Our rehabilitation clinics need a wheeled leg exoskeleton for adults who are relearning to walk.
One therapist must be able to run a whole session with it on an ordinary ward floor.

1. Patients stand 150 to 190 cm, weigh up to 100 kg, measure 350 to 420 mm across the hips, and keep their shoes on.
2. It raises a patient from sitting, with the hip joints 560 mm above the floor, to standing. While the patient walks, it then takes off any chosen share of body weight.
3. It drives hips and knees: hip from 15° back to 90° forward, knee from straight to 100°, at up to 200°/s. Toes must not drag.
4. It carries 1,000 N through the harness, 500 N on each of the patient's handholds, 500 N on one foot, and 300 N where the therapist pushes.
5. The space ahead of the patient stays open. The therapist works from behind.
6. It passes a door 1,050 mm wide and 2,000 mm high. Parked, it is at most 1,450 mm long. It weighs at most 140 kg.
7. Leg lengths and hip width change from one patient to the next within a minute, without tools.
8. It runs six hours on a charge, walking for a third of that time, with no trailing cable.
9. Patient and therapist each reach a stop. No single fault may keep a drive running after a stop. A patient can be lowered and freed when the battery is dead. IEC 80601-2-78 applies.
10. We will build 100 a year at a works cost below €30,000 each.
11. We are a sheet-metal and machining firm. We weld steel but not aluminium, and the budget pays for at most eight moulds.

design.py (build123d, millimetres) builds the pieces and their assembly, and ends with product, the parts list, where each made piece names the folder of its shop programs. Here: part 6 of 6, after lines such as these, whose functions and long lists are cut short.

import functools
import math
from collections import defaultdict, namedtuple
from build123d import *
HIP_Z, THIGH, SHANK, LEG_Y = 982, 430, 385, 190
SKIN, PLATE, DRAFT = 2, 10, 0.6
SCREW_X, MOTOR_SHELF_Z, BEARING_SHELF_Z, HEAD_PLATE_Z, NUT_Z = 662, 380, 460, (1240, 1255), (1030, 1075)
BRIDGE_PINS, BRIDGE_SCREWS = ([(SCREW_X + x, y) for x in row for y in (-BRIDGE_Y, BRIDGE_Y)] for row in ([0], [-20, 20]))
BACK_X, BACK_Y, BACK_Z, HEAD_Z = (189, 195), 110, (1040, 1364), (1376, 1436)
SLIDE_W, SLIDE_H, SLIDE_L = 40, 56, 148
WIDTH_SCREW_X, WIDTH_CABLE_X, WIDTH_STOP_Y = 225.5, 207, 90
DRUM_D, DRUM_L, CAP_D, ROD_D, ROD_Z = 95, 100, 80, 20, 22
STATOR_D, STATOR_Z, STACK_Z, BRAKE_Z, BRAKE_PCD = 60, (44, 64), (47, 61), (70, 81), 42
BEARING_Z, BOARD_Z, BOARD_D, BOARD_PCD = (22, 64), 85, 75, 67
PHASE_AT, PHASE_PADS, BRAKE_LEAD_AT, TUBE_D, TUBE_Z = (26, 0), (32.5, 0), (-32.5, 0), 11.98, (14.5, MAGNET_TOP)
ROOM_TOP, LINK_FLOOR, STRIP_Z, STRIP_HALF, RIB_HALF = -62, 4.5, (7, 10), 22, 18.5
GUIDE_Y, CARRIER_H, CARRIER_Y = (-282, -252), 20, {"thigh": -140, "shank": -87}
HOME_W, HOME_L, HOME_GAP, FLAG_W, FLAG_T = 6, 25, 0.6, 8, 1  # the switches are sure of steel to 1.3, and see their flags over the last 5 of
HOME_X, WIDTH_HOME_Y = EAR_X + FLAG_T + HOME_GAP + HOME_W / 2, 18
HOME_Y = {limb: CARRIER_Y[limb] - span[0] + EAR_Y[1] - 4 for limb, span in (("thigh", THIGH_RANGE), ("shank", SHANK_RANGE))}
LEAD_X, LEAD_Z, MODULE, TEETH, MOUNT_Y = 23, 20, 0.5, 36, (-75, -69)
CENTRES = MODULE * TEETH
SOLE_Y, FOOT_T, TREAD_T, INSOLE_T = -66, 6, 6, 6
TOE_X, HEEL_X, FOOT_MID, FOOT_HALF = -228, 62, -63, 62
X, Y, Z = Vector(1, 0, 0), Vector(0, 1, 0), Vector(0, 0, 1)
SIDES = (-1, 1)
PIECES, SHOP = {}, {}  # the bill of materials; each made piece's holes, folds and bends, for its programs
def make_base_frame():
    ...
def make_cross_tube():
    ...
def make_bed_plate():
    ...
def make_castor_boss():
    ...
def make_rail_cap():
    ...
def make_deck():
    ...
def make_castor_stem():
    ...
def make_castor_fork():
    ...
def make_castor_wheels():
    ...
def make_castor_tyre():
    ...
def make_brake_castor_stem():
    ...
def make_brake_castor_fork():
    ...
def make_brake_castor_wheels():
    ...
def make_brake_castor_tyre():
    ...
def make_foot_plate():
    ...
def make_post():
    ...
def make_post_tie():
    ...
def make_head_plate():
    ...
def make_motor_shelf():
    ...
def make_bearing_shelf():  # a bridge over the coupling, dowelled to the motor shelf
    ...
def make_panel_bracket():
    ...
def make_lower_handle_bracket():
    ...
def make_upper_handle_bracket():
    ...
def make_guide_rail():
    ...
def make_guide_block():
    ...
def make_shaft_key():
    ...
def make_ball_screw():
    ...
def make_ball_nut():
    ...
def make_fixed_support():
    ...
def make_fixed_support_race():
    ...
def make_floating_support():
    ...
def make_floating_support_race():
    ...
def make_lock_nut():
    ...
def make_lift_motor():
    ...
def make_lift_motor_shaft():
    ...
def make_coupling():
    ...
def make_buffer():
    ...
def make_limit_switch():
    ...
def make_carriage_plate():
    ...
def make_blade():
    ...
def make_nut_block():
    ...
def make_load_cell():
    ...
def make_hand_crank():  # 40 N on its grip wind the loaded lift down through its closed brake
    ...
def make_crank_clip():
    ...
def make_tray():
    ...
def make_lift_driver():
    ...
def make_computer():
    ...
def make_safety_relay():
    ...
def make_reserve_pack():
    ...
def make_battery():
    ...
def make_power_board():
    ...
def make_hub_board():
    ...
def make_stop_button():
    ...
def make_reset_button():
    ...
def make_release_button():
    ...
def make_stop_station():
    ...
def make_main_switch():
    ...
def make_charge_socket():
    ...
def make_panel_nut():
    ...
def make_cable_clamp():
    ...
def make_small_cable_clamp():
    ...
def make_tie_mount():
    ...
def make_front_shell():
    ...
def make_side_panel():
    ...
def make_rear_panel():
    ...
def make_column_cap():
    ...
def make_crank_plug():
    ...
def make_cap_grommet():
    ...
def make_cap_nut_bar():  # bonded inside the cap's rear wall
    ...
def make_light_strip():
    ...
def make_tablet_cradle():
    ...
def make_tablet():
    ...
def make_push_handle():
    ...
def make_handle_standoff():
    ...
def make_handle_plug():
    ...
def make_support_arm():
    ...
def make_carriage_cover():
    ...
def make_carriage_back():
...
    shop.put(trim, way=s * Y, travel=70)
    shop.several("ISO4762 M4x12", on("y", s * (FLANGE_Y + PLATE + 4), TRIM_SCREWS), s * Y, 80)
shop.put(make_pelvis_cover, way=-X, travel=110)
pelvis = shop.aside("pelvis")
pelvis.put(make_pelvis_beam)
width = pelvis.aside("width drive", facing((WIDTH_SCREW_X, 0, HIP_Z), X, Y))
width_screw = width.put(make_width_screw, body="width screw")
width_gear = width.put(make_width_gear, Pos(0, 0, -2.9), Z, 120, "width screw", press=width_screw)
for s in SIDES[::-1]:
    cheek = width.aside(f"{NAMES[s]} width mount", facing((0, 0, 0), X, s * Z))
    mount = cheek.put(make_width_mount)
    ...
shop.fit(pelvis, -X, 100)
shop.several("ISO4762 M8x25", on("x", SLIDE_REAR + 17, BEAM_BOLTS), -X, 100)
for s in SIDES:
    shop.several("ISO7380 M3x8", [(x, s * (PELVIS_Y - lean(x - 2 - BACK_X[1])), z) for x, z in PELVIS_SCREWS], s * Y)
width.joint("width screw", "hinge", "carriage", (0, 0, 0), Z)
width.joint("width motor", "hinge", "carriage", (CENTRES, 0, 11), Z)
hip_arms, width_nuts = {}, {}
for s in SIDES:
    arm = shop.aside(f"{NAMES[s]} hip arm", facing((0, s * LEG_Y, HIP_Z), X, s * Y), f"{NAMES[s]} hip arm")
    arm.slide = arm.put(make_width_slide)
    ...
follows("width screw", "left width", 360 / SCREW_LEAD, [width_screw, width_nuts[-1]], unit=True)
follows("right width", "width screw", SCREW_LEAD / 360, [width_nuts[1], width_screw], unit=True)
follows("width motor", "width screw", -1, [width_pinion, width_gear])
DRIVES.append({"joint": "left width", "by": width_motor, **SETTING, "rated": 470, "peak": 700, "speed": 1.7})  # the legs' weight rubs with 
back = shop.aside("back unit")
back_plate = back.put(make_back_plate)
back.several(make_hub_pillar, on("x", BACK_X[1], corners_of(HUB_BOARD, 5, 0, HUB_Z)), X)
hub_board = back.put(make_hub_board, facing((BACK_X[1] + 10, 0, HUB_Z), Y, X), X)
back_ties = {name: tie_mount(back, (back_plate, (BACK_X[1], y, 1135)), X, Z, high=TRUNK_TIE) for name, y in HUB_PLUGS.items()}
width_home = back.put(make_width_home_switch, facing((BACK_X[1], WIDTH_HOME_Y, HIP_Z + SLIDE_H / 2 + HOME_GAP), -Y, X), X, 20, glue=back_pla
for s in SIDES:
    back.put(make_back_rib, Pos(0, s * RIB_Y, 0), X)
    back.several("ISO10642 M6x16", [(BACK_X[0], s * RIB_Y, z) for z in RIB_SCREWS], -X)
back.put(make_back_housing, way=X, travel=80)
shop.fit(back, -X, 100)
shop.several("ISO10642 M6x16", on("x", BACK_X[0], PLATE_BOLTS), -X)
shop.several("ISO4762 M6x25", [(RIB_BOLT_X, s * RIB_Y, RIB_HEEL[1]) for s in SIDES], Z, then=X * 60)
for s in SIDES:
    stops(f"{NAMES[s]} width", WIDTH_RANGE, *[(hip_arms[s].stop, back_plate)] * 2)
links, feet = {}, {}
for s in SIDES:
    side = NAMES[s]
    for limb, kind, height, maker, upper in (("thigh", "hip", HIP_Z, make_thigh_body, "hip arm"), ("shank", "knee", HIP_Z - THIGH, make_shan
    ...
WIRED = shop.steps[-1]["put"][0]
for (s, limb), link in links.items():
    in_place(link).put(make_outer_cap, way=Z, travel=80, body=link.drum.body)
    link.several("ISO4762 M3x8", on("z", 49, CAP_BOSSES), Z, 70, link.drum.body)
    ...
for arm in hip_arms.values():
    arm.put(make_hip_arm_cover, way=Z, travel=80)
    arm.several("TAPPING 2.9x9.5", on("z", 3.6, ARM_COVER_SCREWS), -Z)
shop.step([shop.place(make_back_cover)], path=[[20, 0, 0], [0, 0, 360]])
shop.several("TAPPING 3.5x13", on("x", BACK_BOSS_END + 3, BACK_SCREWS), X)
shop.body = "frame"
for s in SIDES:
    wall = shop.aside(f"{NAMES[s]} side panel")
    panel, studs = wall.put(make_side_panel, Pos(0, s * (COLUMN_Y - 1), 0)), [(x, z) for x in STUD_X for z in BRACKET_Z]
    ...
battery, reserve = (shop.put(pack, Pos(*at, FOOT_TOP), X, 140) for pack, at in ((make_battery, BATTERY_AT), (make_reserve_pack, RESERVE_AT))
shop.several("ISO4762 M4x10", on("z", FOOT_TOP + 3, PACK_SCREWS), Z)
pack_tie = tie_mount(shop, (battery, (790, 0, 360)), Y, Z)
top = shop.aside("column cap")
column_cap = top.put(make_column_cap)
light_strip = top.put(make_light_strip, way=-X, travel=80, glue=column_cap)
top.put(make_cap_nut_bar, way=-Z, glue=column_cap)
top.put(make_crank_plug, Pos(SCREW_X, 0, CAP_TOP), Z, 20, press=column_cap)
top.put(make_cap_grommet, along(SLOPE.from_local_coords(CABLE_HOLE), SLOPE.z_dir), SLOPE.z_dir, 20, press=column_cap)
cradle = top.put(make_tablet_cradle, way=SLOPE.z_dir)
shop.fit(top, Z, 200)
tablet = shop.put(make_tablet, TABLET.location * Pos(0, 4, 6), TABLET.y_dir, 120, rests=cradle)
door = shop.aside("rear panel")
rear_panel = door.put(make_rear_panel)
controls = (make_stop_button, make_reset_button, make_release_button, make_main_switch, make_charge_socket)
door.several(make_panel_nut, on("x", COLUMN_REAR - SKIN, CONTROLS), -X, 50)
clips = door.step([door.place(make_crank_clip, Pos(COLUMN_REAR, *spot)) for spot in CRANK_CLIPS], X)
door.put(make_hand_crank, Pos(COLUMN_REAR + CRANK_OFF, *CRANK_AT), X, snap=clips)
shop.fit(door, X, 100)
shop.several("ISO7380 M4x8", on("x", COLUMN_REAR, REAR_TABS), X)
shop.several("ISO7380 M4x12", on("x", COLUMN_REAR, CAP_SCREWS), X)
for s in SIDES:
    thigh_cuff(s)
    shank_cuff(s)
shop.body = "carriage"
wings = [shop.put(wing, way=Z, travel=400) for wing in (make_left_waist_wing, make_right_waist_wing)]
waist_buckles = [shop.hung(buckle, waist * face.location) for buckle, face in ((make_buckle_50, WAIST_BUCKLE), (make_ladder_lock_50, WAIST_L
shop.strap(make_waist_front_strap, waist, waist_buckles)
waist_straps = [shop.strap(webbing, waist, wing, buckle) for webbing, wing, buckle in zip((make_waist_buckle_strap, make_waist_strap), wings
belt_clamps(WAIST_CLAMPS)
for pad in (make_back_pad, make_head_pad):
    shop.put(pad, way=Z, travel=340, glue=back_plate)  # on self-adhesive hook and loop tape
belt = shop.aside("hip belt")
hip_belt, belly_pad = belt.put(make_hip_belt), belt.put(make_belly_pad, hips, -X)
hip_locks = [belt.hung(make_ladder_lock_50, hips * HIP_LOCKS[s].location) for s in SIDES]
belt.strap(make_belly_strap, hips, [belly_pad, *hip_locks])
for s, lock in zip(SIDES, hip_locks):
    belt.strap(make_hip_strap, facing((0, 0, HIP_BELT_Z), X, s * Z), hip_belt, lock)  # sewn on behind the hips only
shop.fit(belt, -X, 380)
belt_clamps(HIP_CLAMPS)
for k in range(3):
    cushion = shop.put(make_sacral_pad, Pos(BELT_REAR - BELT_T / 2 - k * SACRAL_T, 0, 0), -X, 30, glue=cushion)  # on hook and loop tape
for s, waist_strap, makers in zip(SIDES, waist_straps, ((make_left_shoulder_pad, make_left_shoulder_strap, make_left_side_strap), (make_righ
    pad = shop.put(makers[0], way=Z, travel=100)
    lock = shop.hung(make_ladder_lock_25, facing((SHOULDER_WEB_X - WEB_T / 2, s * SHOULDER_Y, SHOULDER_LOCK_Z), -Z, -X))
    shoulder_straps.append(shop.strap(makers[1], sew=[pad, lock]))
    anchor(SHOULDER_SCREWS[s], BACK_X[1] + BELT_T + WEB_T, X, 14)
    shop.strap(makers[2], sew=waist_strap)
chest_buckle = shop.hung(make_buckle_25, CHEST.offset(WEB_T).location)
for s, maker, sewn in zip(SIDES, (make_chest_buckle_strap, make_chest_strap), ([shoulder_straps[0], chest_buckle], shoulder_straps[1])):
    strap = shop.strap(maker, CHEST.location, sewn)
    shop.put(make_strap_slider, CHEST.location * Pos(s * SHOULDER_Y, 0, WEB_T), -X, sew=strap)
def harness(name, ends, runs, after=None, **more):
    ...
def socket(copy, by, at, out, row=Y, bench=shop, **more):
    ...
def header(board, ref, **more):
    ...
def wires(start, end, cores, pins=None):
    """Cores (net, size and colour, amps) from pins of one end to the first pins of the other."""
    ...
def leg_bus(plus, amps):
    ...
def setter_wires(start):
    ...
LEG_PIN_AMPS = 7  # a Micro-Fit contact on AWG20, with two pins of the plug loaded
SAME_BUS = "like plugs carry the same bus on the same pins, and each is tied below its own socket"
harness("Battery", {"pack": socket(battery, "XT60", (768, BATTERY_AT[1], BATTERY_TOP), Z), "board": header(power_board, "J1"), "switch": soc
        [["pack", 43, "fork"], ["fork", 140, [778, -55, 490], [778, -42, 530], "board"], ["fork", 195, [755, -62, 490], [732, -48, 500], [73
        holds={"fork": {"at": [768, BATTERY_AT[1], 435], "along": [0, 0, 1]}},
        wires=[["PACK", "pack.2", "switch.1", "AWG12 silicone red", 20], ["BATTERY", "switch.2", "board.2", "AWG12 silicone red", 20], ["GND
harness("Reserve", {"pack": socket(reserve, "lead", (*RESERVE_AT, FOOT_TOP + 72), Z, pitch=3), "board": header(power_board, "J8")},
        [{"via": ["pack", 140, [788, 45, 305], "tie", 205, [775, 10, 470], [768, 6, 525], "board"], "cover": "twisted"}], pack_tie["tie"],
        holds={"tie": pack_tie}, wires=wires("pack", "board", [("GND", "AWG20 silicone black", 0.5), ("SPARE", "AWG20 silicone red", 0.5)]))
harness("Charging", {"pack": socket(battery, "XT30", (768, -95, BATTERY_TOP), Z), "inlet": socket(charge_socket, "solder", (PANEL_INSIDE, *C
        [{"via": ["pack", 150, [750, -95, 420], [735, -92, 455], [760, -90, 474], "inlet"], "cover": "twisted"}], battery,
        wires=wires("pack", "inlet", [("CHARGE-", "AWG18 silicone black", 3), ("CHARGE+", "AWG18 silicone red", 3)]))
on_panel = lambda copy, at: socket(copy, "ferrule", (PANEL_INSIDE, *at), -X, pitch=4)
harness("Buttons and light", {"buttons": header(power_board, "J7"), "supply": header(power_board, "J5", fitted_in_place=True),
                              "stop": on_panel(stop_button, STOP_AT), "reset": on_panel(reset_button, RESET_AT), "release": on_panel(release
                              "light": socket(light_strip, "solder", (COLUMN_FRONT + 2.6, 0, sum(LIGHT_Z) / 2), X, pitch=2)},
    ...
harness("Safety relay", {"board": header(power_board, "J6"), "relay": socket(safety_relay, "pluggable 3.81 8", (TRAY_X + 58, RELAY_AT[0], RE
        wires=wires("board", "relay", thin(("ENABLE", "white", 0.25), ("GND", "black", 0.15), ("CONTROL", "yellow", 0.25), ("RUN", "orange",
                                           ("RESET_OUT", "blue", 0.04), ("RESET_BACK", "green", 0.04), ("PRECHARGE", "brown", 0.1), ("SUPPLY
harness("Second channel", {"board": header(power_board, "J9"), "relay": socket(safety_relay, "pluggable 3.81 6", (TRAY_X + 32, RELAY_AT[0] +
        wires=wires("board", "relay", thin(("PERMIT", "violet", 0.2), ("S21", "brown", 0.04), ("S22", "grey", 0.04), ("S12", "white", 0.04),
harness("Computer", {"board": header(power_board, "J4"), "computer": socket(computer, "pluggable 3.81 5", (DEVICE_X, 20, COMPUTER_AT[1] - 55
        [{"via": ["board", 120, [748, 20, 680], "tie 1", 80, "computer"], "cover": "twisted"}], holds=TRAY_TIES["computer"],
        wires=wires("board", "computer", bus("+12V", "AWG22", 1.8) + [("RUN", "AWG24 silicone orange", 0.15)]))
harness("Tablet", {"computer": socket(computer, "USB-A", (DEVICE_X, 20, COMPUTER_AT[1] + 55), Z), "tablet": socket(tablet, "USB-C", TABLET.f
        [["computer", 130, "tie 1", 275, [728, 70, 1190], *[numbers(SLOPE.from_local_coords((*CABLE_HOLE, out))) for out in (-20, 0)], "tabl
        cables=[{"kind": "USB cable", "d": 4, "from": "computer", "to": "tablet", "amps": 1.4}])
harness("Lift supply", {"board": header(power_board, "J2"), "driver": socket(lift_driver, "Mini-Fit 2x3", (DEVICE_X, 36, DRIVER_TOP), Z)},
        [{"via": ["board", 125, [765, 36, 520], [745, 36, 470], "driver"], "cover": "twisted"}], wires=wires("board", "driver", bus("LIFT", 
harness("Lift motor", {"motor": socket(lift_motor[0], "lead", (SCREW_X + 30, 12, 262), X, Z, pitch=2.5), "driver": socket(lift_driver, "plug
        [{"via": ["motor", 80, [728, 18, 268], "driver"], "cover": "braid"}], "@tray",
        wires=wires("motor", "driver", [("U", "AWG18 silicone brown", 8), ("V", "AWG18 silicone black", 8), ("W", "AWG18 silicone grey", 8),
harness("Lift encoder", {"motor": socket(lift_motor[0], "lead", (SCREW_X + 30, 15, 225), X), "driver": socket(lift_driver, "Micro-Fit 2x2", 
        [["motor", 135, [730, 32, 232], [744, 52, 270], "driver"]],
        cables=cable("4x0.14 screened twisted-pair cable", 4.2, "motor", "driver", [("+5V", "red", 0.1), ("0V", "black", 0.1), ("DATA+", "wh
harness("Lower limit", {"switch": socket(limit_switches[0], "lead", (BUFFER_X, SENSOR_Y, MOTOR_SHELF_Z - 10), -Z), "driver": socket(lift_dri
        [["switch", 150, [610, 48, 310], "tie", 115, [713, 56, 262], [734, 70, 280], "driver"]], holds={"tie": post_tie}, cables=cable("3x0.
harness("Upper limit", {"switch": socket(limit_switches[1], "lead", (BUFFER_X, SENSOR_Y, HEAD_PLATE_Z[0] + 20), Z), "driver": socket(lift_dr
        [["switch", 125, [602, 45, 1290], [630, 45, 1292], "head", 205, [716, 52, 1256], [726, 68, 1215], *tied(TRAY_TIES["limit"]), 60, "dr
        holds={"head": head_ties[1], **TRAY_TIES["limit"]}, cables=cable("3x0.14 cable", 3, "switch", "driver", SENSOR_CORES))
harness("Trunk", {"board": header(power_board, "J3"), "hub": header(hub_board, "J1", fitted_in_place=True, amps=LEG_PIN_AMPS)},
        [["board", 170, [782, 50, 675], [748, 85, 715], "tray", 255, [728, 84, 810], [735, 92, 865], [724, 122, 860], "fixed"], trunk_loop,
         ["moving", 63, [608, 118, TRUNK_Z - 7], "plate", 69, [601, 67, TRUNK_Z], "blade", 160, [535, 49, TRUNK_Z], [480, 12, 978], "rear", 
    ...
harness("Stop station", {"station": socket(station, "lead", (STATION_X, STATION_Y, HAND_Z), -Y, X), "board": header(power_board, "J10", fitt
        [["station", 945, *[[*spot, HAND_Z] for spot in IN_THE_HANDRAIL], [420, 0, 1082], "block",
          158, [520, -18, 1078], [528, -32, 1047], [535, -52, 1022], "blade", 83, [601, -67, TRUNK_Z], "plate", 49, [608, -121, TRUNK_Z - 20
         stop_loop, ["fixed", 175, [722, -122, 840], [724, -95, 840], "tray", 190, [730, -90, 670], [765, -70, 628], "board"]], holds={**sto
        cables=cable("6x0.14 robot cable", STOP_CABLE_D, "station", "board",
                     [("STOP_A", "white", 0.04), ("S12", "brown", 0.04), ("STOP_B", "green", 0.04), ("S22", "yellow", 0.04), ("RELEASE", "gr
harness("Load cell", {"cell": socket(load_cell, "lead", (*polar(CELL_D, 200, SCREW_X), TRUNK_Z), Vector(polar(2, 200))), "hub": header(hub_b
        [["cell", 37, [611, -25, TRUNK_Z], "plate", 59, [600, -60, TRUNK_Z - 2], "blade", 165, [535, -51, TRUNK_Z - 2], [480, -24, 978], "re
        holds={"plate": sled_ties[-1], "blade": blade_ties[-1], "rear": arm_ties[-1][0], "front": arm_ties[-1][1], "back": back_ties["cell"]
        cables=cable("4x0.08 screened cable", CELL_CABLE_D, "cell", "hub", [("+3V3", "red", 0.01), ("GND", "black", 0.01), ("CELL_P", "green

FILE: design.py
harness("Width motor", {"hub": header(hub_board, "J4"), "motor": socket(width_motor[0], "lead", (CENTRES, 0, 57), Z, Y, width, pitch=1.2),
                        "home": socket(width_home, "lead", (BACK_X[1] + HOME_W / 2, WIDTH_HOME_Y, HIP_Z + SLIDE_H / 2 + HOME_GAP + HOME_L), Z, pitch=1.2)},
        [{"via": ["hub", 65, "back", 240, [230, 22, 1075], [256, 38, 1038], [270, 60, 1028], [260, 84, 1008], [252, 84, 988], [245, 72, HIP_Z], "motor"], "cover": "sleeve"}, ["back", 105, "home"]],
        holds={"back": back_ties["width"]}, wires=setter_wires("hub"))

UP_THE_HOUSING = [(0, 55, 31.5), (0, 47, 35.5), (0, 40, 42), (0, 35, 58), (0, 33.5, 72), (0, 33, 84), (-6, 30, 91), (-16, 24, 91)]
DOWN_THE_SHAFT = [(0, 0, 50), (0, 0, 16), (-3, -6, 8.5), (-8.5, -18, 8), (-8.5, -46, 8), (-18, -60, 8), (-29, -72, 9)]
through = lambda bench, points: [bench.point(p) for p in points]
for (s, limb), link in links.items():
    joint, drum, top = f"{NAMES[s].title()} {'hip' if limb == 'thigh' else 'knee'}", link.drum, CARRIER_Y[limb]
    harness(f"{joint} motor", {"stator": socket(link.stator, "lead", (*PHASE_AT, STATOR_Z[1]), Z, Y, drum, pitch=4.6), "board": header(link.board, "J3", out=drum.way(-Z))}, [{"via": ["stator", 24, *through(drum, [(27, 0, 69), (32.5, 0, 76)]), "board"], "dressed": True}], link.soldered,
            wires=wires("stator", "board", [(phase, f"AWG20 PTFE {colour}", 5.2) for phase, colour in zip("UVW", ("brown", "black", "grey"))]))
    harness(f"{joint} brake", {"brake": socket(link.brake, "lead", (-24, 0, BRAKE_Z[0] + 4), -X, Y, drum, pitch=3.6), "board": header(link.board, "J4", out=drum.way(-Z))}, [["brake", 18, "board"]], link.soldered,
            wires=wires("brake", "board", [("BRAKE", "AWG28 PTFE red", 0.1), ("GND", "AWG28 PTFE blue", 0.1)]))
    ends = {"setter": header(link.board, "J5", fitted_in_place=True), "motor": socket(link.motor[0], "lead", (LEAD_X, MOUNT_Y[0] - 46, LEAD_Z + CENTRES), -Y, Z, link, pitch=1.2),
            "home": socket(link.home, "lead", (HOME_X, HOME_Y[limb] - HOME_L, LINK_FLOOR + HOME_W / 2), -Y, Z, link, pitch=1.2)}
    holds = {"bush": {"by": "glue", "on": link.grommet, "at": drum.point(0, 0, BOARD_Z), "along": drum.way(-Z)},  # a bead of silicone keeps the joint's twist from the plugs
             "link": link.loop[0], "case": {"by": "tape", "on": link.motor[0], "at": link.point(14, -105, 43.5), "along": link.way(Y)}}
    runs = [["setter", 21, drum.point(-5, -5, 90), "bush"], {"via": ["bush", 190, *through(link, DOWN_THE_SHAFT), "link"], "cover": "braid"},
            ["link", 130, *through(link, [(-37, -84, 17), (-33, -75, 33), (-22, -68, 45), (0, -67, 49), (11, -84, 46)]), "case", 55, *through(link, [(12, -126, 44), (19, -135, 40)]), "motor"],
            {"via": ["case", 189 + HOME_Y[limb], *through(link, [(15, -122, 48), (26, -138, 47), (37, -140, 36), (38, -138, 14)]), "home"], "dressed": True}]
    cores = setter_wires("setter")
    if limb == "thigh":
        arm, knee = hip_arms[s], links[s, "shank"]
        plug = lambda board, ref: header(board, ref, fitted_in_place=True, amps=LEG_PIN_AMPS, keyed=SAME_BUS)
        harness(joint, {"hub": header(hub_board, "J2" if s < 0 else "J3", keyed=SAME_BUS, amps=LEG_PIN_AMPS), "board": plug(link.board, "J1")},
                [{"via": ["hub", 60, "back", 335, [208, s * 44, 1070], *through(arm, [(WIDTH_CABLE_X, -s * 24, -130), (WIDTH_CABLE_X, 0, -108), (WIDTH_CABLE_X, 0, -6), (195, 0, 14)]), "rear", 56, "front",
                          165, *through(drum, [(0, 72, 20), (0, 60, 23), *UP_THE_HOUSING]), "board"], "cover": "twisted"}],
                holds={"back": back_ties[NAMES[s]], "rear": arm.ties[0], "front": arm.ties[1]}, wires=wires("hub", "board", leg_bus(f"{NAMES[s].upper()}>+48V", 6)))
        ends["board"], ends["knee"], holds["carrier"] = plug(link.board, "J2"), plug(knee.board, "J1"), link.loop[1]
        runs += [["board", 46, *through(drum, [(7, -4, 91), (12, 3, 93), (7, 8, 95.5), (1, 3, 94)]), "bush"],
                 {"via": ["link", 170, *through(link, [(-35, -172, 12), (-21, -196, 29), (-2, -174, 43)]), "carrier",
                          385, *through(link, [(0, top + 4, 42), (0, top + 12, 32), (0, top + 2, ROD_Z), (0, top - 120, ROD_Z)]), *through(knee, [(0, 66, ROD_Z), *UP_THE_HOUSING]), "knee"], "cover": "braid"}]
        cores += wires("board", "knee", leg_bus("+48V", 6))
    harness(f"{NAMES[s].title()} {limb}", ends, runs, holds=holds, wires=cores)


def fitting(width, thigh, shank):
    return {"left width": width, **{f"{side} {limb} length": by for side in NAMES.values() for limb, by in (("thigh", thigh), ("shank", shank))}}


def stance(lift, left, right, seconds=0.5, **more):
    """Each leg as (hip, knee, ankle)."""
    angles = {f"{side} {joint}": angle for side, leg in zip(NAMES.values(), (left, right)) for joint, angle in zip(("hip", "knee", "ankle"), leg)}
    return {"move": {"lift": lift, **angles, **more}, "seconds": seconds}


def squat(bent):
    """Shanks upright and soles at the floor, which carries the legs."""
    lift = THIGH * math.cos(math.radians(bent)) + SHANK - SOLE_Y + FOOT_T + TREAD_T + SOLE_GAP - HIP_Z
    return {**stance(round(lift, 1), (bent, bent, 0), (bent, bent, 0), 0.16), "steady": True}


SEATED, SIT_STEPS, SOLE_GAP = 83, 8, 2
BENDS = [SEATED * (1 - abs(k) / SIT_STEPS) for k in range(-SIT_STEPS, SIT_STEPS + 1)]
STEP_L = 400
GAIT = [(-81, (9, 2, -7), (18, 38, 15), 0.25), (-85, (0, 2, 2), (26, 45, 10), 0.55), (-102, (-14, 1, 15), (17, 5, -12), 1)]  # lift, standing leg, swinging leg, share of the step


if __name__ == "__main__":
    assembly = Compound(children=[
        PLACES["Base frame"][0] * make_base_frame(),  # Base frame-1
        *[at * make_castor_boss() for at in PLACES["Castor boss"]],  # Castor boss
        *[at * make_cross_tube() for at in PLACES["Cross tube"]],  # Cross tube
        PLACES["Bed plate"][0] * make_bed_plate(),  # Bed plate-1
        *[at * make_rail_cap() for at in PLACES["Rail cap"]],  # Rail cap
        *[at * make_castor_stem() for at in PLACES["Castor stem"]],  # Castor stem
        *[at * make_castor_fork() for at in PLACES["Castor fork"]],  # Castor fork
        *[at * make_castor_wheels() for at in PLACES["Castor wheels"]],  # Castor wheels
        *[at * make_castor_tyre() for at in PLACES["Castor tyre"]],  # Castor tyre
        *[at * make_brake_castor_stem() for at in PLACES["Brake castor stem"]],  # Brake castor stem
        *[at * make_brake_castor_fork() for at in PLACES["Brake castor fork"]],  # Brake castor fork
        *[at * make_brake_castor_wheels() for at in PLACES["Brake castor wheels"]],  # Brake castor wheels
        *[at * make_brake_castor_tyre() for at in PLACES["Brake castor tyre"]],  # Brake castor tyre
        PLACES["Deck"][0] * make_deck(),  # Deck-1
        PLACES["Foot plate"][0] * make_foot_plate(),  # Foot plate-1
        *[at * make_post() for at in PLACES["Post"]],  # Post
        PLACES["Post tie"][0] * make_post_tie(),  # Post tie-1
        *[at * make_panel_bracket() for at in PLACES["Panel bracket"]],  # Panel bracket
        *[at * make_lower_handle_bracket() for at in PLACES["Lower handle bracket"]],  # Lower handle bracket
        *[at * make_upper_handle_bracket() for at in PLACES["Upper handle bracket"]],  # Upper handle bracket
        *[at * make_standard("ISO4762 M10x20") for at in PLACES["Cap screw M10x20"]],  # Cap screw M10x20
        PLACES["Motor shelf"][0] * make_motor_shelf(),  # Motor shelf-1
        *[at * make_buffer() for at in PLACES["Buffer"]],  # Buffer
        *[at * make_limit_switch() for at in PLACES["Limit switch"]],  # Limit switch
        PLACES["Lift motor"][0] * make_lift_motor(),  # Lift motor-1
        PLACES["Lift motor shaft"][0] * make_lift_motor_shaft(),  # Lift motor shaft-1
        *[at * make_standard("ISO4762 M5x16") for at in PLACES["Cap screw M5x16"]],  # Cap screw M5x16
        *[at * make_shaft_key() for at in PLACES["Shaft key"]],  # Shaft key
        PLACES["Coupling"][0] * make_coupling(),  # Coupling-1
        *[at * make_standard("ISO2338 5x16") for at in PLACES["Dowel 5x16"]],  # Dowel 5x16
        PLACES["Bearing shelf"][0] * make_bearing_shelf(),  # Bearing shelf-1
        *[at * make_standard("ISO4762 M5x20") for at in PLACES["Cap screw M5x20"]],  # Cap screw M5x20
        *[at * make_standard("ISO2338 8x30") for at in PLACES["Dowel 8x30"]],  # Dowel 8x30
        *[at * make_standard("ISO4762 M6x30") for at in PLACES["Cap screw M6x30"]],  # Cap screw M6x30
        *[at * make_guide_rail() for at in PLACES["Guide rail"]],  # Guide rail
        *[at * make_guide_block() for at in PLACES["Guide block"]],  # Guide block
        PLACES["Carriage plate"][0] * make_carriage_plate(),  # Carriage plate-1
        *[at * make_blade() for at in PLACES["Blade"]],  # Blade
        *[at * make_tie_mount() for at in PLACES["Tie mount"]],  # Tie mount
        *[at * make_small_cable_clamp() for at in PLACES["Small cable clamp"]],  # Small cable clamp
        *[at * make_cable_clamp() for at in PLACES["Cable clamp"]],  # Cable clamp

        *[at * make_standard("ISO4762 M4x10") for at in PLACES["Cap screw M4x10"]],  # Cap screw M4x10
        PLACES["Ball screw"][0] * make_ball_screw(),  # Ball screw-1
        PLACES["Ball nut"][0] * make_ball_nut(),  # Ball nut-1
        PLACES["Load cell"][0] * make_load_cell(),  # Load cell-1
        *[at * make_standard("ISO4762 M6x20") for at in PLACES["Cap screw M6x20"]],  # Cap screw M6x20
        PLACES["Nut block"][0] * make_nut_block(),  # Nut block-1
        *[at * make_standard("ISO4762 M5x30") for at in PLACES["Cap screw M5x30"]],  # Cap screw M5x30
        PLACES["Floating support"][0] * make_floating_support(),  # Floating support-1
        PLACES["Floating support race"][0] * make_floating_support_race(),  # Floating support race-1
        PLACES["Head plate"][0] * make_head_plate(),  # Head plate-1
        PLACES["Fixed support"][0] * make_fixed_support(),  # Fixed support-1
        PLACES["Fixed support race"][0] * make_fixed_support_race(),  # Fixed support race-1
        PLACES["Lock nut"][0] * make_lock_nut(),  # Lock nut-1
        *[at * make_standard("ISO4026 M6x8") for at in PLACES["Set screw M6x8"]],  # Set screw M6x8
        *[at * make_standard("ISO4762 M8x25") for at in PLACES["Cap screw M8x25"]],  # Cap screw M8x25
        PLACES["Tray"][0] * make_tray(),  # Tray-1
        *[at * make_standard("CLINCH M4") for at in PLACES["Clinch nut M4"]],  # Clinch nut M4
        *[at * make_standard("STANDOFF M3x10") for at in PLACES["Standoff M3x10"]],  # Standoff M3x10
        PLACES["Lift driver"][0] * make_lift_driver(),  # Lift driver-1
        PLACES["Computer"][0] * make_computer(),  # Computer-1
        PLACES["Safety relay"][0] * make_safety_relay(),  # Safety relay-1
        *[at * make_standard("ISO4762 M4x8") for at in PLACES["Cap screw M4x8"]],  # Cap screw M4x8
        PLACES["Power board"][0] * make_power_board(),  # Power board-1
        *[at * make_standard("ISO4762 M3x6") for at in PLACES["Cap screw M3x6"]],  # Cap screw M3x6
        PLACES["Front shell"][0] * make_front_shell(),  # Front shell-1
        PLACES["Support arm"][0] * make_support_arm(),  # Support arm-1
        *[at * make_standard("ISO4762 M10x25") for at in PLACES["Cap screw M10x25"]],  # Cap screw M10x25
        PLACES["Handrail block"][0] * make_handrail_block(),  # Handrail block-1
        *[at * make_grommet() for at in PLACES["Grommet"]],  # Grommet
        PLACES["Left handrail"][0] * make_left_handrail(),  # Left handrail-1
        *[at * make_handrail_flange() for at in PLACES["Handrail flange"]],  # Handrail flange
        *[at * make_grip_plate() for at in PLACES["Grip plate"]],  # Grip plate
        *[at * make_grip_tube() for at in PLACES["Grip tube"]],  # Grip tube
        *[at * make_standard("ISO4762 M12x40") for at in PLACES["Cap screw M12x40"]],  # Cap screw M12x40
        *[at * make_grip() for at in PLACES["Grip"]],  # Grip
        PLACES["Right handrail"][0] * make_right_handrail(),  # Right handrail-1
        PLACES["Stop station"][0] * make_stop_station(),  # Stop station-1
        *[at * make_standard("ISO4762 M4x20") for at in PLACES["Cap screw M4x20"]],  # Cap screw M4x20
        PLACES["Carriage cover"][0] * make_carriage_cover(),  # Carriage cover-1
        PLACES["Carriage back"][0] * make_carriage_back(),  # Carriage back-1
        *[at * make_standard("ISO7380 M4x20") for at in PLACES["Button screw M4x20"]],  # Button screw M4x20
        PLACES["Left side trim"][0] * make_left_side_trim(),  # Left side trim-1
        *[at * make_standard("ISO4762 M4x12") for at in PLACES["Cap screw M4x12"]],  # Cap screw M4x12
        PLACES["Right side trim"][0] * make_right_side_trim(),  # Right side trim-1
        PLACES["Pelvis cover"][0] * make_pelvis_cover(),  # Pelvis cover-1
        PLACES["Pelvis beam"][0] * make_pelvis_beam(),  # Pelvis beam-1
        PLACES["Width screw"][0] * make_width_screw(),  # Width screw-1
        PLACES["Width gear"][0] * make_width_gear(),  # Width gear-1
        *[at * make_width_mount() for at in PLACES["Width mount"]],  # Width mount
        *[at * make_pivot_bush() for at in PLACES["Pivot bush"]],  # Pivot bush
        PLACES["Width motor"][0] * make_width_motor(),  # Width motor-1
        PLACES["Width motor shaft"][0] * make_width_motor_shaft(),  # Width motor shaft-1
        *[at * make_standard("ISO4762 M2x6") for at in PLACES["Cap screw M2x6"]],  # Cap screw M2x6
        *[at * make_spur_gear() for at in PLACES["Spur gear"]],  # Spur gear
        *[at * make_standard("ISO4762 M4x16") for at in PLACES["Cap screw M4x16"]],  # Cap screw M4x16
        *[at * make_standard("ISO7380 M3x8") for at in PLACES["Button screw M3x8"]],  # Button screw M3x8
        *[at * make_width_slide() for at in PLACES["Width slide"]],  # Width slide
        *[at * make_width_nut() for at in PLACES["Width nut"]],  # Width nut
        *[at * make_hip_arm() for at in PLACES["Hip arm"]],  # Hip arm
        *[at * make_standard("ISO4762 M8x20") for at in PLACES["Cap screw M8x20"]],  # Cap screw M8x20
        *[at * make_standard("ISO4762 M5x10") for at in PLACES["Cap screw M5x10"]],  # Cap screw M5x10
        *[at * make_home_flag() for at in PLACES["Home flag"]],  # Home flag
        PLACES["Back plate"][0] * make_back_plate(),  # Back plate-1
        *[at * make_hub_pillar() for at in PLACES["Hub pillar"]],  # Hub pillar
        PLACES["Hub board"][0] * make_hub_board(),  # Hub board-1
        PLACES["Width home switch"][0] * make_width_home_switch(),  # Width home switch-1
        *[at * make_back_rib() for at in PLACES["Back rib"]],  # Back rib
        *[at * make_standard("ISO10642 M6x16") for at in PLACES["Countersunk screw M6x16"]],  # Countersunk screw M6x16
        PLACES["Back housing"][0] * make_back_housing(),  # Back housing-1
        *[at * make_standard("TAPPING 3.5x16") for at in PLACES["Tapping screw 3.5x16"]],  # Tapping screw 3.5x16
        *[at * make_standard("ISO4762 M6x25") for at in PLACES["Cap screw M6x25"]],  # Cap screw M6x25
        *[at * make_thigh_body() for at in PLACES["Thigh body"]],  # Thigh body
        *[at * make_rod_carrier() for at in PLACES["Rod carrier"]],  # Rod carrier
        *[at * make_lead_nut() for at in PLACES["Lead nut"]],  # Lead nut
        *[at * make_key_strip() for at in PLACES["Key strip"]],  # Key strip
        *[at * make_standard("ISO2338 4x8") for at in PLACES["Dowel 4x8"]],  # Dowel 4x8
        *[at * make_lead_screw() for at in PLACES["Lead screw"]],  # Lead screw
        *[at * make_rod_guide() for at in PLACES["Rod guide"]],  # Rod guide
        *[at * make_rod_bush() for at in PLACES["Rod bush"]],  # Rod bush
        *[at * make_screw_bush() for at in PLACES["Screw bush"]],  # Screw bush
        *[at * make_motor_mount() for at in PLACES["Motor mount"]],  # Motor mount
        *[at * make_setting_motor() for at in PLACES["Setting motor"]],  # Setting motor
        *[at * make_setting_motor_shaft() for at in PLACES["Setting motor shaft"]],  # Setting motor shaft
        *[at * make_standard("ISO10642 M3x8") for at in PLACES["Countersunk screw M3x8"]],  # Countersunk screw M3x8
        *[at * make_standard("ISO10642 M4x12") for at in PLACES["Countersunk screw M4x12"]],  # Countersunk screw M4x12
        *[at * make_standard("ISO10642 M3x16") for at in PLACES["Countersunk screw M3x16"]],  # Countersunk screw M3x16
        *[at * make_standard("ISO2338 3x10") for at in PLACES["Dowel 3x10"]],  # Dowel 3x10
        *[at * make_home_switch() for at in PLACES["Home switch"]],  # Home switch
        *[at * make_actuator_housing() for at in PLACES["Actuator housing"]],  # Actuator housing
        *[at * make_shaft_seal() for at in PLACES["Shaft seal"]],  # Shaft seal
        *[at * make_flexspline() for at in PLACES["Flexspline"]],  # Flexspline
        *[at * make_output_bearing_outer_ring() for at in PLACES["Output bearing outer ring"]],  # Output bearing outer ring
        *[at * make_output_bearing_inner_ring() for at in PLACES["Output bearing inner ring"]],  # Output bearing inner ring
        *[at * make_circular_spline() for at in PLACES["Circular spline"]],  # Circular spline
        *[at * make_wave_generator() for at in PLACES["Wave generator"]],  # Wave generator
        *[at * make_hip_stop() for at in PLACES["Hip stop"]],  # Hip stop
        *[at * make_standard("ISO7380 M3x10") for at in PLACES["Button screw M3x10"]],  # Button screw M3x10
        *[at * make_standard("ORING 54x1") for at in PLACES["O ring 54x1"]],  # O ring 54x1
        *[at * make_standard("ORING 70x1") for at in PLACES["O ring 70x1"]],  # O ring 70x1
        *[at * make_standard("ISO4762 M3x16") for at in PLACES["Cap screw M3x16"]],  # Cap screw M3x16
        *[at * make_rotor_shaft() for at in PLACES["Rotor shaft"]],  # Rotor shaft
        *[at * make_rotor() for at in PLACES["Rotor"]],  # Rotor
        *[at * make_stator() for at in PLACES["Stator"]],  # Stator
        *[at * make_rear_bracket() for at in PLACES["Rear bracket"]],  # Rear bracket
        *[at * make_shaft_bearing_outer_ring() for at in PLACES["Shaft bearing outer ring"]],  # Shaft bearing outer ring
        *[at * make_shaft_bearing_inner_ring() for at in PLACES["Shaft bearing inner ring"]],  # Shaft bearing inner ring
        *[at * make_board_pillar() for at in PLACES["Board pillar"]],  # Board pillar
        *[at * make_brake() for at in PLACES["Brake"]],  # Brake
        *[at * make_brake_disc() for at in PLACES["Brake disc"]],  # Brake disc
        *[at * make_standard("ISO4762 M2.5x12") for at in PLACES["Cap screw M2.5x12"]],  # Cap screw M2.5x12
        *[at * make_encoder_sleeve() for at in PLACES["Encoder sleeve"]],  # Encoder sleeve
        *[at * make_tube_bearing_outer_ring() for at in PLACES["Tube bearing outer ring"]],  # Tube bearing outer ring
        *[at * make_tube_bearing_inner_ring() for at in PLACES["Tube bearing inner ring"]],  # Tube bearing inner ring
        *[at * make_motor_encoder_ring() for at in PLACES["Motor encoder ring"]],  # Motor encoder ring
        *[at * make_cable_tube() for at in PLACES["Cable tube"]],  # Cable tube
        *[at * make_output_encoder_ring() for at in PLACES["Output encoder ring"]],  # Output encoder ring
        *[at * make_joint_board() for at in PLACES["Joint board"]],  # Joint board
        *[at * make_board_grommet() for at in PLACES["Board grommet"]],  # Board grommet
        *[at * make_shank_body() for at in PLACES["Shank body"]],  # Shank body
        *[at * make_thigh_rod() for at in PLACES["Thigh rod"]],  # Thigh rod
        *[at * make_standard("ISO4026 M6x10") for at in PLACES["Set screw M6x10"]],  # Set screw M6x10
        *[at * make_knee_stop() for at in PLACES["Knee stop"]],  # Knee stop
        *[at * make_standard("ISO4762 M6x16") for at in PLACES["Cap screw M6x16"]],  # Cap screw M6x16
        *[at * make_standard("ISO4762 M4x25") for at in PLACES["Cap screw M4x25"]],  # Cap screw M4x25
        *[at * make_footplate() for at in PLACES["Footplate"]],  # Footplate
        *[at * make_ankle_block() for at in PLACES["Ankle block"]],  # Ankle block
        *[at * make_ankle_fork() for at in PLACES["Ankle fork"]],  # Ankle fork
        *[at * make_shank_rod() for at in PLACES["Shank rod"]],  # Shank rod
        *[at * make_ankle_pin() for at in PLACES["Ankle pin"]],  # Ankle pin
        *[at * make_spring_plunger() for at in PLACES["Spring plunger"]],  # Spring plunger
        *[at * make_standard("ISO2338 8x50") for at in PLACES["Dowel 8x50"]],  # Dowel 8x50
        *[at * make_toe_spring() for at in PLACES["Toe spring"]],  # Toe spring
        *[at * make_spring_plug() for at in PLACES["Spring plug"]],  # Spring plug
        *[at * make_standard("ISO7380 M6x16") for at in PLACES["Button screw M6x16"]],  # Button screw M6x16
        *[at * make_insole() for at in PLACES["Insole"]],  # Insole
        *[at * make_sole_strap() for at in PLACES["Sole strap"]],  # Sole strap
        PLACES["Left inner flap"][0] * make_left_inner_flap(),  # Left inner flap-1
        PLACES["Left outer flap"][0] * make_left_outer_flap(),  # Left outer flap-1
        *[at * make_lower_heel_band() for at in PLACES["Lower heel band"]],  # Lower heel band
        *[at * make_ladder_lock_25() for at in PLACES["Ladder lock 25"]],  # Ladder lock 25
        PLACES["Left heel tab"][0] * make_left_heel_tab(),  # Left heel tab-1
        PLACES["Left upper heel band"][0] * make_left_upper_heel_band(),  # Left upper heel band-1
        *[at * make_lock_tab() for at in PLACES["Lock tab"]],  # Lock tab
        *[at * make_toe_strap() for at in PLACES["Toe strap"]],  # Toe strap
        *[at * make_instep_strap() for at in PLACES["Instep strap"]],  # Instep strap
        *[at * make_tread() for at in PLACES["Tread"]],  # Tread
        PLACES["Right inner flap"][0] * make_right_inner_flap(),  # Right inner flap-1
        PLACES["Right outer flap"][0] * make_right_outer_flap(),  # Right outer flap-1
        PLACES["Right heel tab"][0] * make_right_heel_tab(),  # Right heel tab-1
        PLACES["Right upper heel band"][0] * make_right_upper_heel_band(),  # Right upper heel band-1
        *[at * make_outer_cap() for at in PLACES["Outer cap"]],  # Outer cap
        *[at * make_standard("ISO4762 M3x8") for at in PLACES["Cap screw M3x8"]],  # Cap screw M3x8
        *[at * make_inner_cap() for at in PLACES["Inner cap"]],  # Inner cap
        *[at * make_link_cover() for at in PLACES["Link cover"]],  # Link cover
        *[at * make_socket_plug() for at in PLACES["Socket plug"]],  # Socket plug
        *[at * make_hip_arm_cover() for at in PLACES["Hip arm cover"]],  # Hip arm cover
        *[at * make_standard("TAPPING 2.9x9.5") for at in PLACES["Tapping screw 2.9x9.5"]],  # Tapping screw 2.9x9.5
        PLACES["Back cover"][0] * make_back_cover(),  # Back cover-1
        *[at * make_standard("TAPPING 3.5x13") for at in PLACES["Tapping screw 3.5x13"]],  # Tapping screw 3.5x13
        *[at * make_side_panel() for at in PLACES["Side panel"]],  # Side panel
        *[at * make_standard("STUD M4x10") for at in PLACES["Stud M4x10"]],  # Stud M4x10
        *[at * make_push_handle() for at in PLACES["Push handle"]],  # Push handle
        *[at * make_handle_standoff() for at in PLACES["Handle standoff"]],  # Handle standoff
        *[at * make_handle_plug() for at in PLACES["Handle plug"]],  # Handle plug
        *[at * make_standard("ISO4032 M4") for at in PLACES["Nut M4"]],  # Nut M4
        PLACES["Battery"][0] * make_battery(),  # Battery-1
        PLACES["Reserve pack"][0] * make_reserve_pack(),  # Reserve pack-1
        PLACES["Column cap"][0] * make_column_cap(),  # Column cap-1
        PLACES["Light strip"][0] * make_light_strip(),  # Light strip-1
        PLACES["Cap nut bar"][0] * make_cap_nut_bar(),  # Cap nut bar-1
        PLACES["Crank plug"][0] * make_crank_plug(),  # Crank plug-1
        PLACES["Cap grommet"][0] * make_cap_grommet(),  # Cap grommet-1
        PLACES["Tablet cradle"][0] * make_tablet_cradle(),  # Tablet cradle-1
        PLACES["Tablet"][0] * make_tablet(),  # Tablet-1
        PLACES["Rear panel"][0] * make_rear_panel(),  # Rear panel-1
        PLACES["Stop button"][0] * make_stop_button(),  # Stop button-1
        PLACES["Reset button"][0] * make_reset_button(),  # Reset button-1
        PLACES["Release button"][0] * make_release_button(),  # Release button-1
        PLACES["Main switch"][0] * make_main_switch(),  # Main switch-1
        PLACES["Charge socket"][0] * make_charge_socket(),  # Charge socket-1
        *[at * make_panel_nut() for at in PLACES["Panel nut"]],  # Panel nut
        *[at * make_crank_clip() for at in PLACES["Crank clip"]],  # Crank clip
        *[at * make_standard("ISO7380 M4x8") for at in PLACES["Button screw M4x8"]],  # Button screw M4x8
        PLACES["Hand crank"][0] * make_hand_crank(),  # Hand crank-1
        *[at * make_standard("ISO7380 M4x12") for at in PLACES["Button screw M4x12"]],  # Button screw M4x12
        *[at * make_thigh_bracket() for at in PLACES["Thigh bracket"]],  # Thigh bracket
        *[at * make_standard("ISO10642 M4x10") for at in PLACES["Countersunk screw M4x10"]],  # Countersunk screw M4x10
        *[at * make_thigh_wedge() for at in PLACES["Thigh wedge"]],  # Thigh wedge
        *[at * make_standard("TAPPING 2.9x13") for at in PLACES["Tapping screw 2.9x13"]],  # Tapping screw 2.9x13
        *[at * make_thigh_front_pad() for at in PLACES["Thigh front pad"]],  # Thigh front pad
        *[at * make_thigh_front_liner() for at in PLACES["Thigh front liner"]],  # Thigh front liner
        *[at * make_thigh_tab() for at in PLACES["Thigh tab"]],  # Thigh tab
        *[at * make_strap_keeper() for at in PLACES["Strap keeper"]],  # Strap keeper
        *[at * make_tail_keeper() for at in PLACES["Tail keeper"]],  # Tail keeper
        *[at * make_buckle_25() for at in PLACES["Buckle 25"]],  # Buckle 25
        *[at * make_thigh_buckle_strap() for at in PLACES["Thigh buckle strap"]],  # Thigh buckle strap
        *[at * make_thigh_strap() for at in PLACES["Thigh strap"]],  # Thigh strap
        *[at * make_thigh_shell() for at in PLACES["Thigh shell"]],  # Thigh shell
        *[at * make_thigh_pad() for at in PLACES["Thigh pad"]],  # Thigh pad
        *[at * make_thigh_liner() for at in PLACES["Thigh liner"]],  # Thigh liner
        *[at * make_shin_sleeve() for at in PLACES["Shin sleeve"]],  # Shin sleeve
        *[at * make_standard("ISO10642 M4x16") for at in PLACES["Countersunk screw M4x16"]],  # Countersunk screw M4x16
        *[at * make_shin_shell() for at in PLACES["Shin shell"]],  # Shin shell
        *[at * make_sleeve_nut() for at in PLACES["Sleeve nut"]],  # Sleeve nut
        *[at * make_shin_spacer() for at in PLACES["Shin spacer"]],  # Shin spacer
        *[at * make_standard("ISO7380 M4x6") for at in PLACES["Button screw M4x6"]],  # Button screw M4x6

        *[at * make_shin_bar() for at in PLACES["Shin bar"]],  # Shin bar
        *[at * make_standard("ISO10642 M4x25") for at in PLACES["Countersunk screw M4x25"]],  # Countersunk screw M4x25
        *[at * make_cuff_knob() for at in PLACES["Cuff knob"]],  # Cuff knob
        *[at * make_index_plunger() for at in PLACES["Index plunger"]],  # Index plunger
        *[at * make_ladder_lock_38() for at in PLACES["Ladder lock 38"]],  # Ladder lock 38
        *[at * make_calf_buckle_strap() for at in PLACES["Calf buckle strap"]],  # Calf buckle strap
        *[at * make_calf_strap() for at in PLACES["Calf strap"]],  # Calf strap
        *[at * make_shin_pad() for at in PLACES["Shin pad"]],  # Shin pad
        *[at * make_shin_liner() for at in PLACES["Shin liner"]],  # Shin liner
        *[at * make_calf_pad() for at in PLACES["Calf pad"]],  # Calf pad
        *[at * make_calf_liner() for at in PLACES["Calf liner"]],  # Calf liner
        PLACES["Left waist wing"][0] * make_left_waist_wing(),  # Left waist wing-1
        PLACES["Right waist wing"][0] * make_right_waist_wing(),  # Right waist wing-1
        PLACES["Buckle 50"][0] * make_buckle_50(),  # Buckle 50-1
        *[at * make_ladder_lock_50() for at in PLACES["Ladder lock 50"]],  # Ladder lock 50
        PLACES["Waist front strap"][0] * make_waist_front_strap(),  # Waist front strap-1
        PLACES["Waist buckle strap"][0] * make_waist_buckle_strap(),  # Waist buckle strap-1
        PLACES["Waist strap"][0] * make_waist_strap(),  # Waist strap-1
        *[at * make_belt_clamp() for at in PLACES["Belt clamp"]],  # Belt clamp
        *[at * make_standard("ISO10642 M5x12") for at in PLACES["Countersunk screw M5x12"]],  # Countersunk screw M5x12
        PLACES["Back pad"][0] * make_back_pad(),  # Back pad-1
        PLACES["Head pad"][0] * make_head_pad(),  # Head pad-1
        PLACES["Hip belt"][0] * make_hip_belt(),  # Hip belt-1
        PLACES["Belly pad"][0] * make_belly_pad(),  # Belly pad-1
        PLACES["Belly strap"][0] * make_belly_strap(),  # Belly strap-1
        *[at * make_hip_strap() for at in PLACES["Hip strap"]],  # Hip strap
        *[at * make_sacral_pad() for at in PLACES["Sacral pad"]],  # Sacral pad
        PLACES["Left shoulder pad"][0] * make_left_shoulder_pad(),  # Left shoulder pad-1
        PLACES["Left shoulder strap"][0] * make_left_shoulder_strap(),  # Left shoulder strap-1
        *[at * make_belt_washer() for at in PLACES["Belt washer"]],  # Belt washer
        *[at * make_standard("ISO7380 M5x14") for at in PLACES["Button screw M5x14"]],  # Button screw M5x14
        PLACES["Left side strap"][0] * make_left_side_strap(),  # Left side strap-1
        PLACES["Right shoulder pad"][0] * make_right_shoulder_pad(),  # Right shoulder pad-1
        PLACES["Right shoulder strap"][0] * make_right_shoulder_strap(),  # Right shoulder strap-1
        PLACES["Right side strap"][0] * make_right_side_strap(),  # Right side strap-1
        PLACES["Chest buckle strap"][0] * make_chest_buckle_strap(),  # Chest buckle strap-1
        *[at * make_strap_slider() for at in PLACES["Strap slider"]],  # Strap slider
        PLACES["Chest strap"][0] * make_chest_strap(),  # Chest strap-1
    ])

    product = {
        "name": "Lower limb rehabilitation exoskeleton",
        "yearly": 100,
        "pieces": PIECES,
        "bodies": BODIES,
        "joins": JOINS,
        "joints": JOINTS,
        "stops": STOPS,
        "couples": COUPLES,
        "followers": FOLLOWERS,
        "springs": SPRINGS,
        "drives": DRIVES,
        "harnesses": HARNESSES,
        "tools": [{"on": back_plate, "at": [40, 0, HIP_Z + 100], "payload_kg": 100}],
        "carries": [{"on": [back_plate], "newtons": 1000}],
        "order": shop.steps,
        "show": [
            {"move": fitting(25, -30, 25), "seconds": 0.8}, {"move": fitting(0, 0, 0), "seconds": 0.8},
            *[squat(bent) for bent in BENDS],
            *[stance(lift, *legs[::turn], roll=(k + share) * STEP_L) for k, turn in enumerate(SIDES) for lift, *legs, share in GAIT],
        ],
        "rolls": {"along": [-1, 0, 0], "wheels": WHEELS},
        "tolerances": {  # the bridge's dowel holes, reamed in one set-up in each piece
            name: {"features": [{"at": [*pin, z + PLATE / 2], "size": "H7", "position": 0.02} for pin in BRIDGE_PINS]}
            for name, z in (("Motor shelf", MOTOR_SHELF_Z), ("Bearing shelf", MOTOR_SHELF_Z + PLATE))
        },
        "spec": {
            "grams": 110000,
            "volts": 48,
            "run_hours": 6,  # 720 Wh, 576 when aged: 48 W at rest, and 100 W more while walking for a third of the time
            "loads": [
                {"on": back_plate, "newtons": 1000, "way": [0, 0, -1], "at": [40, 0, HIP_Z + 100]},
                {"on": feet[-1].plate, "newtons": 500, "way": [0, 0, -1], "at": feet[-1].point(-60, SOLE_Y, FOOT_MID)},
                {"on": stub, "newtons": 500, "way": [0, 0, -1]},
                {"on": "Push handle-1", "newtons": 300, "way": [-1, 0, 0]},
            ],
        },
    }
